**Hand-over after the visit to the workshop-tool distributor**

The customer sells to garages that change brake pads all day. Before thicker new pads fit, the pistons must go back into the caliper. He wants a ratcheting brake caliper piston spreader: a hand tool that stands in the place of the pads and pushes the pistons home. He expects 20,000 a year and wants to pay about 12 dollars each, ex works.

**The calipers**
- With the pads out, the smallest gap at the start is 44 mm. The widest gap with the pistons home is 64 mm. One tool must cover both.
- The pad opening is 126 x 66 mm.
- There are one or two pistons, up to 45 mm across. Pairs stand at 50 mm centres along the opening, and both must be pushed together.
- The caliper stops whatever lies in the pad opening from turning.

**In the hand**
- A 50 N pull must give at least 2 kN on the pistons.
- There is often room for only 20 degrees of swing.
- The tool must push out and draw back in. A gloved thumb changes direction with no more than 20 N.
- It must hold its setting when the hand lets go.

**Abuse**
- People keep pulling, with up to 150 N, when the pistons are home or the tool is at the end of its travel. It must not break.
- The same pull may come with one piston of a pair seized. The tool must still work afterwards.
- Nothing may come off, however far it is wound.

**Size and surroundings**
- No longer than 300 mm, for the drawer, and under 900 g.
- Brake dust, damp and road salt. It gets a wipe and some grease at best.

# The design

**What the caliper and the hand ask for**

The tool must be under 44 mm thick when closed and over 64 mm when open. There are three load cases:
- Work: 2 kN from a 50 N pull.
- Full pull: 150 N with the hand centred 170 mm from the axis, about 25 N m.
- Seized piston: the same pull, with the thrust 25 mm off the axis.

**1. Screws, not levers**

Crossed levers 300 mm long, with 60 mm of jaw, give 50 x 240 / 60 = 200 N, a tenth of the need. They also spring back. A screw gives the force and holds it. The caliper keeps two plates from turning, so a sleeve between them can drive two screws of opposite hand.

**2. The screws nest**

Two studs end to end lose on length. At the 44 mm limit, less two 4 mm plates and two 2 mm gaps, the sleeve is 32 mm long. After 20 mm of travel, 12 mm is left for both threads and both stops. The stops chosen below take 3.5 and 5.4 mm, which leaves 3 mm of thread. So the small stud runs inside a hollow large one. The sleeve is then 30 mm long and the closed tool 42 mm thick.

- Small screw: M14 x 2, left-hand, 16 mm of travel.
- Large screw: M20 x 1, right-hand, 8 mm of travel.
- Together they move 3 mm a turn, so eight turns open the tool to 66 mm.

The large thread is fine because the stud has a 15.5 mm bore. A pitch of 1 mm leaves 1.6 mm of wall under the thread; 2 mm would leave 1.0 mm. The lead angles are 2.9 and 0.9 degrees, against a friction angle of about 8 degrees, so both screws hold.

With a friction of 0.12, the threads need 1.20 + 1.50 = 2.70 N mm per newton of thrust. A 50 N pull gives 50 x 170 / 2.70 = 3.1 kN, and a full pull about 9 kN.

**3. Plates as thin as the bending allows**

Each plate is 114 x 60 x 4 mm with cut corners, and covers the 95 mm span of a piston pair. At 9 kN, each piston bears 4.5 kN 25 mm from the axis. Across the stud's hole of a flat plate that is 4500 x 25 / (45 x 4² / 6) = 940 MPa. C45 hardened to about 44 HRC yields at about 1,250 MPa. But a flat plate borne only near its ends, 50 mm to each side, would bend for good, at 4500 x 50 / 120 = 1,875 MPa. Plates of 6 mm would add nearly 200 g and pass the 900 g limit. They would also make the closed tool 46 mm thick.

So the long edges are turned up towards the sleeve. With a quarter in hand for threads that run more freely than reckoned, the section across the hole has to be 1.25 x 4500 x 50 / 1250 = 225 mm³. Edges 7.5 mm high, with an inside radius of 4 mm, give 1877 / 7.8 = 240 mm³, and the worst case falls to 4500 x 50 / 240 = 940 MPa. The pawl rivet has a low head, which passes the edges with 1.75 mm to spare.

**4. Studs that are soft at one end and hard at the other**

Nothing may stand out of the plates, so each stud is riveted flush in a countersunk hexagon, 11 mm across flats. The hexagon also takes the thread's torque. Riveting needs soft steel, but with a seized piston the tilted threads bind, and an estimated 4.2 kN x 25 mm = 105 N m comes on the small stud's 11.4 mm relief. Soft throughout, that folds at 280 x 11.4³ / 6 = 69 N m. So both studs are cold-heading steel 23MnB4, induction hardened from shoulder to tip. With a skin 1.5 mm deep, the relief folds at (900 x (11.4³ - 8.4³) + 280 x 8.4³) / 6 = 160 N m.

**5. Each screw has its own stop**

A plate can be spun by hand, so one shared stop isn't enough.
- An M6 stop screw in the small stud's tip has a 15 mm head, which meets a step in the sleeve.
- The large stud's thread meets a split spring-steel ring behind a lip in the sleeve's mouth.

The ring also grips the stud's plain shank. Without load the threads are loose, and the sleeve would follow the handle back. The ring's drag, estimated at 0.25 N m against the pawl's 0.02 N m, prevents that. A lug in a keyway makes the ring turn with the sleeve.

**6. Wheel and sleeve in one piece**

A separate wheel would need a key in a wall of 2.35 mm outside the large thread. Instead, the sleeve has a flange 34 mm across with 22 notches, which gives a step of 16.4 degrees. The sleeve is 42CrMo4, tempered to 30 HRC, and only the wheel is hardened.

**7. One pawl for both directions**

Two pawls would need two pivots and a selector. One pawl with two teeth rocks past centre under a sprung plunger. The notch pushes the tooth straight at the pivot, 15.0 mm from the sleeve's axis: 25 / 0.015 = 1.66 kN. The spring carries none of it, so it can be soft. With 3.5 to 4.5 N behind the plunger, a dry pawl may need 25 N from the thumb, which is 5 N too much. The spring of 0.36 mm wire gives 2.5 to 3.1 N, 0.7 times as much.

**8. A handle from strip**

The price aim rules out a forged handle. Two identical 3 mm side plates hold a 4.5 mm bar, all blanked from S355. Wheel and pawl are 4 mm thick and run freely in the space that the bar sets. A 150 N pull sideways bends the bar where the side plates end: 150 x 84 / (19 x 4.5² / 6) = 197 MPa, well under yield. The side plates bear more: bending singly, at the pawl rivet's holes, they see 150 x 144.5 / (2 x 15.5 x 3² / 6) = 466 MPa, over S355's 355. Unless a sum shows that the rivets make them bend as one, they must be thicker.

**Making 20,000 a year**

- Pressure plates: blanked and pierced from annealed strip, long edges turned up in a press, countersunk, then quenched between dies shaped to the edges. They are hardened before riveting.
- Studs: turned from annealed bar, hexagon milled, then hardened from shoulder to tip.
- Sleeve: turned, bored and threaded, notches milled and hardened. A relief ends the blind thread.
- Side plates and bar: blanked, tumbled, nickel plated.
- Pawl: blanked from 16MnCr5 with stock on its teeth, which are milled square; case-hardened, hole ground.
- Stop screw, rivets and plunger: cold headed. Friction ring: blanked and curled. Spring: coiled from wire.
- Grip: soft PVC, moulded over the plated bar.
- Bought: one O-ring, 18.5 x 2, a cushion between the large stud's plate and the sleeve.

**Putting it together**

1. Rivet the studs into their plates.
2. Mould the grip on the bar.
3. On one side plate, set the rivets, bar, sleeve, pawl, plunger and spring. Grease them, add the second side plate and close the rivets.
4. Put the O-ring on the large stud, and grease threads and shank.
5. Screw in the small stud. Fit the stop screw with thread locker through the sleeve's large end.
6. Snap in the friction ring, with its lug in the keyway.
7. Press the large stud's lead-in through the ring and screw it home. The ring closes behind the thread.
8. Check travel and reversal.

**Verdict, target by target**

- Gap of 44 mm: met, 42 mm.
- Gap of 64 mm: met, 66 mm, if both screws start closed. A plate that was spun ahead reaches its stop sooner and shortens the travel, so the instructions must have both wound closed first.
- Pad opening and piston pair: met, 114 x 60 mm in an opening of 126 x 66, over a span of 95.
- 2 kN from 50 N: met by calculation, 3 kN greased and about 2.5 kN at a friction of 0.15. Dry threads, at 0.2, leave about 2.0 kN and nothing in hand, so dusty ones have to be tested.
- 20 degrees of swing: met, 16.4 degrees.
- Holds its setting: met by calculation, with lead angles of 2.9 and 0.9 degrees against a friction angle of about 8.
- Thumb force of 20 N: about 6 N greased, to be tested. For a dry pawl the soft spring brings it to 25 x 0.7 = 17.5 N; whether a dry pawl stays under 20 N, and still seats in brake dust, has to be tested. With the tool closed, the plates' edges stand only 19 mm apart beside the thumb tabs, so the test has to be done in gloves.
- 150 N, pistons home: to be tested, on a piston pair and on plates borne only near their ends. By calculation the turned-up edges hold the worse case to 940 MPa, against a yield of about 1,250. The sum leaves out how the plate bends between its edges, around the stud, which has to be worked out before the test.
- 150 N at the end of travel: to be tested. The sleeve's 1.1 mm wall behind the lip is expected to yield locally, so the sleeve and the side plates' eyes must grow, unless a sum shows that the lip still holds the ring. The M6 stop screw may have to bear the whole pull, and needs its own sum.
- Seized piston: to be tested. The relief has 1.5 times the strength needed, but the soft stud roots bed in and may leave the plates tilted by 0.1 to 0.2 degrees.
- Nothing comes off: met for winding by hand, with a stop on each screw; under a full pull, to be tested with the end of travel. Only four or five threads of each stud stay engaged at full opening, the price of a short sleeve.
- 300 mm: met, 268.5 mm with the plates in line with the handle, and under 273 mm however they are turned.
- 900 g: met, 790 g, of which the turned-up edges take 47 g.
- Dust, damp and salt: to be tested. The ratchet is open, and black oxide protects only while oiled. If grease doesn't keep the rust off, the black parts need another finish.
- 12 dollars: not costed, which is still to be done before release. Blanked strip, paired parts and the one-piece sleeve serve it.

The tests named above come before release.

design.py (build123d, millimetres) builds the pieces and their assembly, and ends with product, the parts list, where each made piece names the folder of its shop programs. Its other words: bodies: what moves as one, the first standing still; joins: how the copies of a body hold; joints: a tree, each at 0 in the pose drawn; after: joints that move first; holds_by: the pair that keeps a setting, or hand, or load; lifted: off the floor for this move; stops: copies that meet at the end of a range; followers: pushed along until they touch; springs: their two ends; order: each copy with the way it comes from, and how far; show: about six seconds of the product at work; stands: false if it is held, hung or bolted down; set: formed after fitting; carries: the load of its use; yearly: how many are made in a year; spec: the ratings, loads, sizes and flows of such a product.

FILE: design.py
"""Ratcheting brake caliper piston spreader: a reversible ratchet turns a sleeve on two nested studs of opposite hand."""
from math import atan2, cos, degrees, radians, sin, tan

from build123d import *

# Blanked edges are drawn square, without their die roll

# Pressure plates
PLATE_L, PLATE_W, PLATE_T, PLATE_R = 114, 60, 4, 3
PLATE_SIDE, PLATE_END = 62, 40  # the straight edges between the cut corners
EDGE_H, BEND_R = 7.5, 4  # the long edges are turned up towards the sleeve: height above the plate, inside radius
HEX_AF, HEX_R, SINK_D = 11, 2, 15  # each stud is riveted flush in a countersunk hexagon

# Twin screw: ISO metric M14 x 2 left-hand and M20 x 1 right-hand
SMALL_D, SMALL_PITCH, SMALL_LEAD_IN = 14, 2, 1
LARGE_D, LARGE_PITCH, LARGE_LEAD_IN = 20, 1, 1.3
TURNS = 8  # from closed, 42 wide, to the stops, 66 wide
SMALL_TRAVEL, LARGE_TRAVEL = TURNS * SMALL_PITCH, TURNS * LARGE_PITCH
SLEEVE_D, SLEEVE_L, EDGE_BREAK = 24.7, 30, 0.5
GAP, COLLAR_D = 2, 16  # between plates and sleeve lie the small stud's collar and an O-ring 18.5 x 2, which is a cushion and seals nothing
SMALL_NUT_L = 10  # length of the sleeve's small thread
STEP_Z = SMALL_NUT_L - SLEEVE_L / 2  # the step that the stop screw's head meets
RELIEF_D, SMALL_NECK, RELIEF_W = 20.4, 11.4, 2  # behind the sleeve's large thread and the small stud's
TIP_GAP = 0.3  # the O-ring's squeeze before the large stud meets the step
SMALL_L = GAP + SMALL_NUT_L + SMALL_TRAVEL
LARGE_L = GAP + SLEEVE_L - SMALL_NUT_L - TIP_GAP
NEST_D, NEST_FLOOR = 15.5, 2  # the large stud's bore takes the small stud's tip

# Friction ring in the sleeve's mouth: it grips the large stud's plain shank, and the stud's thread stops against it
SHANK_D, RING_FREE_D, RING_T, RING_W, RING_ARC = 18.6, 17.7, 1.2, 3, 330
LIP_D, LIP_W, GROOVE_D, GROOVE_W = 20.1, 2.4, 22.5, 3.2  # room for the ring to spread over the thread
LUG_ARC, LUG_H, KEYWAY_W, KEYWAY_REACH, KEYWAY_R = 14, 0.9, 3, 11.5, 1  # its lug stands in a keyway of the lip
RING_Z = SLEEVE_L / 2 - LIP_W - RING_W
SHANK_L = GAP + LIP_W + RING_W + LARGE_TRAVEL

# Stop screw in the small stud's tip: ISO metric M6, for a 4 mm key; its hole ends within the sleeve's thread
STOP_D, STOP_L, STOP_PITCH, STOP_TIP = 6, 7, 1, 4.5
STOP_NECK = STOP_D - 0.65 * STOP_PITCH
STOP_HEAD_D, STOP_HEAD_H, STOP_KEY, STOP_SOCKET = 15, 3.5, 4, 2
TAP_DEPTH, TAP_DRILL, TAP_DRILL_DEPTH, TAP_DRILL_POINT, TAP_MOUTH = 8.5, 5, 10, 118, 7

# Handle; places along it are measured from the sleeve's axis
WHEEL_D, WHEEL_T, NOTCHES, NOTCH_D, NOTCH_CIRCLE = 34, 4, 22, 4, 34.5
CLICK = 360 / NOTCHES
UNDERCUT_R, UNDERCUT_D = 0.5, 24.1  # round reliefs beside the wheel
HEAD_D, EYE_D, FLARE, FLARE_R = 35, 25, 18, 10
SIDE_T, SIDE_END, SIDE_R = 3, 86, 1.5
BAR_W, BAR_T, BAR_START, BAR_END, BAR_NOSE_R, BAR_END_R = 19, 4.5, 37, 209.5, 6, 3
STACK = BAR_T + 2 * SIDE_T
PIVOT_AT, RIVETS_AT = 25.5, (61.5, 79)
RIVET_D, RIVET_HOLE = 4.5, 4.7
RIVET_HEAD, PIVOT_HEAD, RIVET_TAIL = (8, 3, 0.5), (9, 2.5, 0.5), (6.5, 2.2, 1)  # domes: across, high, height of the rim; the pivot's is low, to pass the plates' edges
RIM_R = 0.3  # of headed rims
GRIP_START, GRIP_FULL_AT, GRIP_END = 98.5, 165, 211.5
GRIP_MOUTH, GRIP_FULL, GRIP_END_R = (22, 7, 1.8), (23, 7.5, 3.2), 3  # sections: wide, thick, edge radius
ANCHOR_AT = 168  # the grip's melt passes through a hole in the bar and fills both sides alike
PINS_AT, PIN_D = (128, 162, 196), 2  # left by the pins that centre the bar in the mould

# Pawl, about its pivot
PAWL_T = 4
PAWL_HOLE, SHOULDER_D = 6, 5.8
PAWL_FRONT, PAWL_CORE = 7.5, 9.3  # from the pivot to the front and to the nose's flanks
NOSE_ANGLE, NOSE_R = 55, 0.6  # half the nose's angle: blunt, so that it can't wedge the plunger
TOOTH_ANGLE, TOOTH_BACK, TIP_R, ROOT_R = 20, 11, 1.8, 2  # the tip beds in the notch's flank
RAMP, TOE_R = 1, 0.5  # from the strut's line to the side on which the tooth rides back
TAB_REACH, TAB_ANGLE, TAB_W, TAB_R = 15, 45, 6, 2.5
ROCK = 12  # to each side of the middle
MESH_ANGLE = 1.5 * CLICK  # from the handle's line to the notch in mesh
NOTCH = Vector(NOTCH_CIRCLE / 2, 0).rotate(Axis.Z, MESH_ANGLE) - Vector(PIVOT_AT, 0)
STRUT_L = NOTCH.length + NOTCH_D / 2 - TIP_R  # the notch pushes the tooth straight at the pivot
STRUT_ANGLE = degrees(atan2(NOTCH.Y, NOTCH.X)) - ROCK

# Detent in the bar's slot
SLOT_W, SLOT_END, SLOT_R = 4.5, 52, 0.3
PLUNGER_D, PLUNGER_BODY = 4.35, 8
PLUNGER_BACK = PIVOT_AT + (PAWL_CORE + PLUNGER_D / 2) / sin(radians(NOSE_ANGLE + ROCK)) + PLUNGER_BODY
SPRING_D, SPRING_WIRE, SPRING_COILS, SPRING_FREE = 4, 0.36, 7, 11
SPRING_L = SLOT_END - PLUNGER_BACK  # as fitted; it presses with 2.5 to 3.1 N

AXIS_HEIGHT, DROOP, SMALL_TURN, LARGE_TURN = 60, 13.5, 16, 2

UP, DOWN = (Align.CENTER, Align.CENTER, Align.MIN), (Align.CENTER, Align.CENTER, Align.MAX)


def polar(length, angle):
    return Vector(length, 0).rotate(Axis.Z, angle)


def hex_socket(top, key, depth):
    with BuildPart() as socket:
        with BuildSketch(Plane.XY.offset(top)):
            RegularPolygon(key / 2, 6, major_radius=False)
        extrude(amount=-depth)
    return socket.part


def rivet_end():
    """A stud's end as set: it fills the plate's hexagon and countersink."""
    with BuildPart() as end:
        with BuildSketch() as hexagon:
            RegularPolygon(HEX_AF / 2, 6, major_radius=False)
            fillet(hexagon.vertices(), HEX_R)
        extrude(amount=-PLATE_T)
        with Locations((0, 0, -PLATE_T)):
            Cone(SINK_D / 2, 0, SINK_D / 2, align=UP)
        split(bisect_by=Plane.XY, keep=Keep.BOTTOM)
    return end.part


def make_pressure_plate():
    """A shallow channel, open towards the sleeve; the cut corners run through its turned-up edges."""
    waist = PLATE_END / 2 + PLATE_L / 2 * (PLATE_W - PLATE_END) / (PLATE_L - PLATE_SIDE)  # where the corner cuts would meet
    with BuildPart() as plate:
        with BuildSketch() as outline:
            Polygon((0, 0), (waist, 0), (PLATE_END / 2, PLATE_L / 2), (0, PLATE_L / 2), align=None)
            mirror(about=Plane.YZ)
            mirror(about=Plane.XZ)
            fillet(outline.vertices(), PLATE_R)
        extrude(amount=PLATE_W, both=True)
        with BuildSketch(Plane.XZ.offset(-PLATE_L)) as section:
            with Locations((0, -PLATE_T)):
                Rectangle(PLATE_W, PLATE_T + EDGE_H, align=(Align.CENTER, Align.MIN))
            Rectangle(PLATE_W - 2 * PLATE_T, EDGE_H, align=(Align.CENTER, Align.MIN), mode=Mode.SUBTRACT)
            for corner, radius in (1, BEND_R), (0, BEND_R + PLATE_T):  # inside the bends, then outside
                fillet(section.vertices().group_by(Axis.Y)[corner], radius)
        extrude(amount=2 * PLATE_L, mode=Mode.INTERSECT)
        add(rivet_end(), mode=Mode.SUBTRACT)
    return plate.part


def make_small_stud():
    collar, crest, floor = COLLAR_D / 2, SMALL_D / 2, SMALL_L - TAP_DRILL_DEPTH
    with BuildPart() as stud:
        with BuildSketch(Plane.XZ):
            Polygon((0, 0), (collar, 0), (collar, GAP), (crest, GAP), (crest, SMALL_L), (0, SMALL_L), align=None)
            with Locations((crest, GAP + RELIEF_W / 2)):
                SlotOverall(SMALL_D - SMALL_NECK, RELIEF_W, mode=Mode.SUBTRACT)
        revolve()
        chamfer(stud.edges().sort_by(Axis.Z)[-1], SMALL_LEAD_IN)
        with BuildSketch(Plane.XZ):
            point = floor - TAP_DRILL / 2 / tan(radians(TAP_DRILL_POINT / 2))
            Polygon((0, SMALL_L), (0, point), (TAP_DRILL / 2, floor), (TAP_DRILL / 2, SMALL_L), align=None)
        revolve(mode=Mode.SUBTRACT)
        with Locations((0, 0, SMALL_L)):
            CounterSinkHole(STOP_D / 2, TAP_MOUTH / 2, TAP_DEPTH, counter_sink_angle=90)
        add(rivet_end())
    return stud.part


def make_large_stud():
    with BuildPart() as stud:
        Cylinder(SHANK_D / 2, SHANK_L, align=UP)
        with Locations((0, 0, SHANK_L)):
            Cylinder(LARGE_D / 2, LARGE_L - SHANK_L, align=UP)
        chamfer(stud.edges().sort_by(Axis.Z)[-1], LARGE_LEAD_IN)
        with Locations((0, 0, NEST_FLOOR)):
            Cylinder(NEST_D / 2, LARGE_L, align=UP, mode=Mode.SUBTRACT)
        add(rivet_end())
    return stud.part


def make_ratchet_sleeve():
    with BuildPart() as sleeve:
        Cylinder(SLEEVE_D / 2, SLEEVE_L)
        chamfer(sleeve.edges().filter_by(GeomType.CIRCLE), EDGE_BREAK)
        with Locations(*[(0, 0, side * (WHEEL_T / 2 + UNDERCUT_R)) for side in (-1, 1)]):
            Torus(UNDERCUT_D / 2 + UNDERCUT_R, UNDERCUT_R, mode=Mode.SUBTRACT)
        with BuildSketch():  # the wheel is a notched flange of the sleeve itself
            Circle(WHEEL_D / 2)
            with PolarLocations(NOTCH_CIRCLE / 2, NOTCHES):
                Circle(NOTCH_D / 2, mode=Mode.SUBTRACT)
        extrude(amount=WHEEL_T / 2, both=True)
        Hole(SMALL_D / 2)
        with Locations((0, 0, STEP_Z)):
            Cylinder(LARGE_D / 2, SLEEVE_L, align=UP, mode=Mode.SUBTRACT)
            Cylinder(RELIEF_D / 2, RELIEF_W, align=UP, mode=Mode.SUBTRACT)
        with Locations((0, 0, SLEEVE_L / 2 - LIP_W)):
            Cylinder(GROOVE_D / 2, GROOVE_W, align=DOWN, mode=Mode.SUBTRACT)
        with BuildSketch(Plane.XY.offset(SLEEVE_L / 2)):
            Circle(LIP_D / 2)
            RectangleRounded(KEYWAY_REACH, KEYWAY_W, KEYWAY_R, align=(Align.MIN, Align.CENTER))
        extrude(amount=-LIP_W, mode=Mode.SUBTRACT)
    return sleeve.part


def make_side_plate():
    tangent = polar(HEAD_D / 2, 90 - FLARE)
    neck = tangent.X + (tangent.Y - BAR_W / 2) / tan(radians(FLARE))
    with BuildPart() as plate:
        with BuildSketch() as outline:
            Polygon((0, 0), (SIDE_END, 0), (SIDE_END, BAR_W / 2), (neck, BAR_W / 2), tangent, align=None)
            mirror(about=Plane.XZ)
            Circle(HEAD_D / 2)
            fillet(outline.vertices().group_by(Axis.X)[-2], FLARE_R)
            fillet(outline.vertices().group_by(Axis.X)[-1], SIDE_R)
        extrude(amount=SIDE_T)
        Hole(EYE_D / 2)
        with Locations(*[(x, 0) for x in (PIVOT_AT, *RIVETS_AT)]):
            Hole(RIVET_HOLE / 2)
    return plate.part


def make_handle_bar():
    with BuildPart() as bar:
        with BuildSketch() as outline:
            with Locations((BAR_START, 0)):
                Rectangle(BAR_END - BAR_START, BAR_W, align=(Align.MIN, Align.CENTER))
            fillet(outline.vertices().group_by(Axis.X)[0], BAR_NOSE_R)
            fillet(outline.vertices().group_by(Axis.X)[-1], BAR_END_R)
            Rectangle(SLOT_END, SLOT_W, align=(Align.MIN, Align.CENTER), mode=Mode.SUBTRACT)
            fillet(outline.vertices().group_by(lambda v: abs(v.Y))[0], SLOT_R)
        extrude(amount=BAR_T / 2, both=True)
        with Locations(*[(x, 0) for x in (*RIVETS_AT, ANCHOR_AT)]):
            Hole(RIVET_HOLE / 2)
    return bar.part


def make_grip():
    with BuildPart() as grip:
        for x, size in (GRIP_START, GRIP_MOUTH), (GRIP_FULL_AT, GRIP_FULL):
            with BuildSketch(Plane.YZ.offset(x)):
                RectangleRounded(*size)
        loft(ruled=True)
        extrude(grip.faces().sort_by(Axis.X)[-1], GRIP_END - GRIP_FULL_AT)
        fillet(grip.edges().group_by(Axis.X)[-1], GRIP_END_R)
        add(make_handle_bar(), mode=Mode.SUBTRACT)
        with Locations(*[(x, 0) for x in PINS_AT]):
            Hole(PIN_D / 2)
    return grip.part


def make_pawl(stock=0):
    """Two teeth in front, two thumb tabs, and a nose behind on which the plunger presses. Its blank has stock on the teeth."""
    nose = Vector(PAWL_CORE / sin(radians(NOSE_ANGLE)), 0)
    heel, tab = polar(PAWL_CORE, 90 - NOSE_ANGLE), polar(TAB_REACH, TAB_ANGLE)
    strut = polar(1, STRUT_ANGLE)
    lean, tip_r = STRUT_ANGLE + TOOTH_ANGLE, TIP_R + stock
    tip = strut * STRUT_L + polar(tip_r, lean)
    tooth = tip + polar(tip_r, lean - 90)
    toe = tip + polar((RAMP + stock - tip_r * sin(radians(TOOTH_ANGLE))) / cos(radians(TOOTH_ANGLE)), lean + 90)
    waist = tooth - polar(TOOTH_BACK + stock, lean)
    throat = toe - strut * ((toe.X + PAWL_FRONT + stock) / strut.X)
    half = [heel, tab, tab + polar(TAB_W, TAB_ANGLE + 90), waist, tooth, toe, throat]
    radii = [ROOT_R, TAB_R, TAB_R, ROOT_R, tip_r, TOE_R + stock, ROOT_R]
    with BuildPart() as pawl:
        with BuildSketch():
            with BuildLine():
                FilletPolyline(nose, *half, *[(p.X, -p.Y) for p in half[::-1]], radius=[NOSE_R, *radii, *radii[::-1]], close=True)
            make_face()
        extrude(amount=PAWL_T / 2, both=True)
        Hole(PAWL_HOLE / 2)
    return pawl.part


def make_plunger():
    with BuildPart() as plunger:
        Cylinder(PLUNGER_D / 2, PLUNGER_BODY, align=UP)
        fillet(plunger.edges().sort_by(Axis.Z)[0], RIM_R)
        with Locations((0, 0, PLUNGER_BODY)):
            Sphere(PLUNGER_D / 2)
    return plunger.part


def make_spring():
    with BuildPart() as spring:
        Cylinder(SPRING_D / 2, SPRING_L, align=UP)
        Hole(SPRING_D / 2 - SPRING_WIRE)
    return spring.part


def make_handle_rivet(head=RIVET_HEAD):
    """As set: the head below, the upset tail above."""
    with BuildPart() as rivet:
        Cylinder(RIVET_D / 2, STACK)
        for side, (across, high, rim) in (-1, head), (1, RIVET_TAIL):
            seat, brim, crown = [side * (STACK / 2 + z) for z in (0, rim, high)]
            with BuildSketch(Plane.XZ) as dome:
                with BuildLine():
                    TangentArc((0, crown), (across / 2, brim), tangent=(1, 0))
                    Polyline((across / 2, brim), (across / 2, seat), (0, seat), (0, crown))
                make_face()
                fillet(dome.vertices().group_by(Axis.X)[-1], RIM_R)
            revolve()
    return rivet.part


def make_pawl_rivet():
    with BuildPart() as rivet:
        add(make_handle_rivet(PIVOT_HEAD))
        Cylinder(SHOULDER_D / 2, BAR_T)  # the shoulder keeps the side plates off pawl and wheel
    return rivet.part


def make_large_ring():
    with BuildPart() as ring:
        Torus((SHANK_D + GAP) / 2, GAP / 2)
    return ring.part


def make_friction_ring():
    """As it sits on the shank, sprung open from its free bore."""
    with BuildPart() as ring:
        for arc, height in (RING_ARC, RING_W), (LUG_ARC, RING_W + LUG_H):
            with BuildSketch(Plane.XZ.rotated((0, 0, -arc / 2))):
                with Locations((SHANK_D / 2, 0)):
                    Rectangle(RING_T, height, align=Align.MIN)
            revolve(revolution_arc=arc)
    return ring.part


def make_stop_screw(shank=STOP_D):
    with BuildPart() as screw:
        Cylinder(STOP_HEAD_D / 2, STOP_HEAD_H, align=UP)
        Cylinder(STOP_NECK / 2, STOP_PITCH, align=DOWN)
        fillet(screw.edges().filter_by(GeomType.CIRCLE).sort_by(Axis.Z)[1:], RIM_R)
        with Locations((0, 0, -STOP_PITCH)):
            Cylinder(shank / 2, STOP_L - STOP_PITCH, align=DOWN)
        chamfer(screw.edges().sort_by(Axis.Z)[0], (shank - STOP_TIP) / 2)
        add(hex_socket(STOP_HEAD_H, STOP_KEY, STOP_SOCKET), mode=Mode.SUBTRACT)
    return screw.part


# The screw axis runs along x, and the handle points to -y.
AXIS = Plane((0, 0, AXIS_HEIGHT), x_dir=(0, -1, 0), z_dir=(1, 0, 0)).location
HANDLE = AXIS * Rot(0, 0, DROOP)
SLEEVE = HANDLE * Rot(0, 0, MESH_ANGLE)
SMALL_ROOT = AXIS * Rot(0, 0, SMALL_TURN) * Pos(0, 0, -SLEEVE_L / 2 - GAP)
LARGE_ROOT = AXIS * Rot(0, 0, LARGE_TURN) * Pos(0, 0, SLEEVE_L / 2 + GAP) * Rot(180, 0, 0)
RIGHT, LEFT, OUTWARD = [1, 0, 0], [-1, 0, 0], list(Plane(HANDLE).x_dir)

# In use
OPEN, RUN_UP = 360 * TURNS, 360 * (TURNS - 1)
FLIPPED, RIDING = -2 * ROCK, -18  # the pawl set to open: in a notch, and on a tooth
PISTON_THRUST, FULL_THRUST, FULL_PULL = 2000, 9000, 25  # N that move the pistons; N and N m of a full pull when they are home
STUCK_THRUST, STUCK_AT = 4200, 25  # a full pull on one stuck piston of two, so far off the axis: the tilted threads bind


def on_handle(x):
    return list((HANDLE * Pos(x, 0)).position)


def thread(male, d, pitch, start, end, **hand):
    return {"male": male, "d": d, "pitch": pitch, "from": [0, 0, start], "to": [0, 0, end], **hand}


def screws(turned):
    """The sleeve turned between two plates that stand still."""
    return {"small screw": turned, "large screw": turned}


def pump(first, last):
    """A working stroke from notch to notch, then the way back, on which the pawl climbs each tooth and drops behind it."""
    steps = [{"move": screws(RUN_UP + last * CLICK), "seconds": 0.4}]
    for click in range(first, last):
        for share, pawl in (0.5, RIDING), (1, RIDING), (1, FLIPPED):
            steps.append({"move": {"swing": (click + share) * CLICK, "pawl": pawl}, "seconds": 0.02, "steady": True})
    return steps


if __name__ == "__main__":
    pressure_plate, side_plate, handle_rivet = make_pressure_plate(), make_side_plate(), make_handle_rivet()
    assembly = Compound(children=[
        SMALL_ROOT * pressure_plate,  # Pressure plate-1
        SMALL_ROOT * make_small_stud(),  # Small stud-1
        SMALL_ROOT * Pos(0, 0, SMALL_L) * make_stop_screw(),  # Stop screw-1
        LARGE_ROOT * pressure_plate,  # Pressure plate-2
        LARGE_ROOT * make_large_stud(),  # Large stud-1
        LARGE_ROOT * Pos(0, 0, GAP / 2) * make_large_ring(),  # Large ring-1
        SLEEVE * make_ratchet_sleeve(),  # Ratchet sleeve-1
        SLEEVE * Pos(0, 0, RING_Z) * make_friction_ring(),  # Friction ring-1
        HANDLE * Pos(0, 0, -STACK / 2) * side_plate,  # Side plate-1
        HANDLE * Pos(0, 0, BAR_T / 2) * side_plate,  # Side plate-2
        HANDLE * make_handle_bar(),  # Handle bar-1
        HANDLE * make_grip(),  # Grip-1
        *[HANDLE * Pos(x, 0) * handle_rivet for x in RIVETS_AT],  # Handle rivet
        HANDLE * Pos(PIVOT_AT, 0) * make_pawl_rivet(),  # Pawl rivet-1
        HANDLE * Pos(PIVOT_AT, 0) * Rot(0, 0, ROCK) * make_pawl(),  # Pawl-1
        HANDLE * Pos(PLUNGER_BACK, 0) * Rot(0, -90, 0) * make_plunger(),  # Plunger-1
        HANDLE * Pos(PLUNGER_BACK, 0) * Rot(0, 90, 0) * make_spring(),  # Spring-1
    ])

product = {
    "name": "Ratcheting brake caliper piston spreader",
    "yearly": 20000,

    "pieces": {
        "Pressure plate": {"folder": "pressure_plate", "material": "steel C45", "finish": "blackened steel"},
        # The studs are induction hardened and tempered to 33 HRC from shoulder to tip; their ends stay annealed, and are orbitally riveted.
        "Small stud": {"folder": "small_stud", "material": "bolt steel 23MnB4", "finish": "blackened steel", "set": True,
                       "threads": [thread(True, SMALL_D, SMALL_PITCH, GAP + RELIEF_W, SMALL_L, left=True),
                                   thread(False, STOP_D, STOP_PITCH, SMALL_L, SMALL_L - TAP_DEPTH)]},
        "Large stud": {"folder": "large_stud", "material": "bolt steel 23MnB4", "finish": "blackened steel", "set": True,
                       "threads": [thread(True, LARGE_D, LARGE_PITCH, SHANK_L, LARGE_L)]},
        # The sleeve's bar comes quenched and tempered to 30 HRC; named by its grade alone
        "Ratchet sleeve": {"folder": "ratchet_sleeve", "material": "alloy steel 42CrMo4", "finish": "blackened steel",
                           "threads": [thread(False, SMALL_D, SMALL_PITCH, -SLEEVE_L / 2, STEP_Z, left=True),
                                       thread(False, LARGE_D, LARGE_PITCH, SLEEVE_L / 2 - LIP_W - GROOVE_W, STEP_Z + RELIEF_W)]},
        "Stop screw": {"folder": "stop_screw", "material": "alloy steel 42CrMo4", "finish": "blackened steel",
                       "threads": [thread(True, STOP_D, STOP_PITCH, -STOP_PITCH, -STOP_L)]},
        "Friction ring": {"folder": "friction_ring", "material": "spring steel", "finish": "blackened steel"},
        "Side plate": {"folder": "side_plate", "material": "structural steel S355", "finish": "nickel"},
        "Handle bar": {"folder": "handle_bar", "material": "structural steel S355", "finish": "nickel"},
        "Grip": {"folder": "grip", "material": "PVC", "finish": "#2d4473 plastic"},  # plasticised PVC of 70 Shore A
        "Handle rivet": {"folder": "handle_rivet", "material": "cold-heading steel C10C", "finish": "nickel", "set": True},
        "Pawl rivet": {"folder": "pawl_rivet", "material": "cold-heading steel C10C", "finish": "nickel", "set": True},
        "Pawl": {"folder": "pawl", "material": "case-hardening steel 16MnCr5", "finish": "blackened steel"},
        "Plunger": {"folder": "plunger", "material": "steel C45", "finish": "blackened steel"},
        "Spring": {"folder": "spring", "material": "spring steel", "finish": "blackened steel"},
        "Large ring": {"bought": "ORING 18.5x2", "material": "rubber NBR", "finish": "black rubber"},
    },
    "bodies": {
        "wall plate": ["Pressure plate-2", "Large stud-1", "Large ring-1"],
        "sleeve": ["Ratchet sleeve-1", "Friction ring-1"],
        "piston plate": ["Pressure plate-1", "Small stud-1", "Stop screw-1"],
        "handle": ["Side plate-1", "Side plate-2", "Handle bar-1", "Grip-1", "Handle rivet-1", "Handle rivet-2", "Pawl rivet-1", "Spring-1"],
        "pawl": ["Pawl-1"],
        "plunger": ["Plunger-1"],
    },
    "joins": [
        # The stop screw goes in with thread locker of high strength; only its thread is listed
        ["Small stud-1", "Pressure plate-1", "stake"],
        ["Large stud-1", "Pressure plate-2", "stake"],
        ["Friction ring-1", "Ratchet sleeve-1", "snap"],  # pinched through the lip; the stud then holds it spread behind the lip
        ["Grip-1", "Handle bar-1", "overmould"],
        ["Handle rivet-1", "Side plate-2", "stake"],
        ["Handle rivet-2", "Side plate-2", "stake"],
        ["Pawl rivet-1", "Side plate-1", "stake"],
        ["Pawl rivet-1", "Side plate-2", "stake"],
    ],

    "joints": [
        # Each plate turns on its own thread. In use the caliper holds both, so the two screws run alike: 3 mm a turn.
        # Threads, friction ring, journals, pawl and plunger are assembled with lithium grease with MoS2: friction 0.12.
        # Both threads lock themselves under load. With none, the ring's 0.25 N m holds the sleeve against the pawl's 0.02 N m.
        {"name": "large screw", "type": "screw", "on": "wall plate", "moves": "sleeve", "at": on_handle(0), "axis": LEFT,
         "pitch": LARGE_PITCH, "range": [0, OPEN], "holds_by": ["Friction ring-1", "Large stud-1"], "lifted": True},
        {"name": "small screw", "type": "screw", "on": "sleeve", "moves": "piston plate", "at": on_handle(0), "axis": RIGHT,
         "pitch": -SMALL_PITCH, "range": [0, OPEN]},
        {"name": "swing", "type": "hinge", "on": "sleeve", "moves": "handle", "at": on_handle(0), "axis": RIGHT,
         "after": {"pawl": -ROCK}, "holds_by": ["Pawl-1", "Ratchet sleeve-1"]},
        # The sprung plunger holds the pawl past centre, on the side that the thumb chose.
        {"name": "pawl", "type": "hinge", "on": "handle", "moves": "pawl", "at": on_handle(PIVOT_AT), "axis": RIGHT,
         "range": [FLIPPED, 0], "holds_by": ["Plunger-1", "Pawl-1"]},
        {"name": "plunger", "type": "slide", "on": "handle", "moves": "plunger", "at": on_handle(PLUNGER_BACK), "axis": OUTWARD,
         "range": [-0.2, 1.2]},
    ],
    "stops": [
        {"joint": "small screw", "at": 0, "between": ["Small stud-1", "Ratchet sleeve-1"]},
        {"joint": "small screw", "at": OPEN, "between": ["Stop screw-1", "Ratchet sleeve-1"]},
        {"joint": "large screw", "at": 0, "between": ["Ratchet sleeve-1", "Large ring-1"]},
        {"joint": "large screw", "at": OPEN, "between": ["Friction ring-1", "Large stud-1"]},
    ],
    "followers": [{"joint": "plunger", "between": ["Plunger-1", "Pawl-1"], "toward": -1}],
    "springs": [{"copy": "Spring-1", "from": ["plunger", on_handle(PLUNGER_BACK)], "to": ["handle", on_handle(SLOT_END)]}],
    "order": [
        {"group": "piston plate", "steps": [
            {"put": ["Pressure plate-1"]},
            {"put": ["Small stud-1"], "from": RIGHT, "travel": 10}]},
        {"group": "wall plate", "steps": [
            {"put": ["Pressure plate-2"]},
            {"put": ["Large stud-1"], "from": LEFT, "travel": 10},
            {"put": ["Large ring-1"], "from": LEFT, "travel": 30}]},
        {"group": "bar", "steps": [
            {"put": ["Handle bar-1"]},
            {"put": ["Grip-1"], "from": OUTWARD, "travel": 120}]},
        {"group": "ratchet", "steps": [
            {"put": ["Side plate-1"]},
            {"put": ["Handle rivet-1", "Handle rivet-2"], "from": LEFT, "travel": 20},
            {"put": ["Pawl rivet-1"], "from": RIGHT, "travel": 20},
            {"put": ["@bar"], "from": RIGHT, "travel": 20},
            {"put": ["Ratchet sleeve-1"], "from": RIGHT, "travel": 30},
            {"put": ["Pawl-1"], "from": RIGHT, "travel": 20},
            {"put": ["Plunger-1"], "from": RIGHT, "travel": 20},
            {"put": ["Spring-1"], "from": RIGHT, "travel": 20},
            {"put": ["Side plate-2"], "from": RIGHT, "travel": 20}]},
        {"put": ["@piston plate"]},
        {"put": ["@ratchet"], "from": RIGHT, "travel": 30},
        {"put": ["Stop screw-1"], "from": RIGHT, "travel": 25},
        {"put": ["Friction ring-1"], "from": RIGHT, "travel": 10},
        # A hand press pushes the large stud's lead-in through the friction ring, which snaps shut behind the thread.
        {"put": ["@wall plate"], "from": RIGHT, "travel": 30},
    ],
    "show": [
        {"move": {"pawl": FLIPPED}, "seconds": 0.4},  # the thumb sets the pawl to open
        {"move": screws(RUN_UP), "seconds": 2},  # whole turns of the handle open the plates to the caliper's gap
        *pump(0, 6), *pump(6, 12), *pump(12, 17), *pump(17, NOTCHES),  # short strokes press the pistons home
        {"move": {"pawl": 0}, "seconds": 0.4},  # the thumb sets the pawl to close
        {"move": screws(0), "seconds": 2},
    ],
    "stands": False,
    "carries": [{"on": ["Pressure plate-1"], "newtons": FULL_THRUST, "way": RIGHT}],
    "spec": {
        "size": [None, 42, None], "grams": 790,
        "work": [{"drive": screw, "by": "hand", "out": screw, "travel": travel, "newtons": PISTON_THRUST}
                 for screw, travel in (("small screw", SMALL_TRAVEL), ("large screw", LARGE_TRAVEL))],
        "loads": [{"on": "Pressure plate-1", "newtons": FULL_THRUST, "way": RIGHT}, {"joint": "swing", "newton_metres": FULL_PULL},
                  {"on": "Pressure plate-1", "newtons": STUCK_THRUST, "way": RIGHT,
                   "at": list((SMALL_ROOT * Pos(0, STUCK_AT, -PLATE_T)).position)}],
    },
}
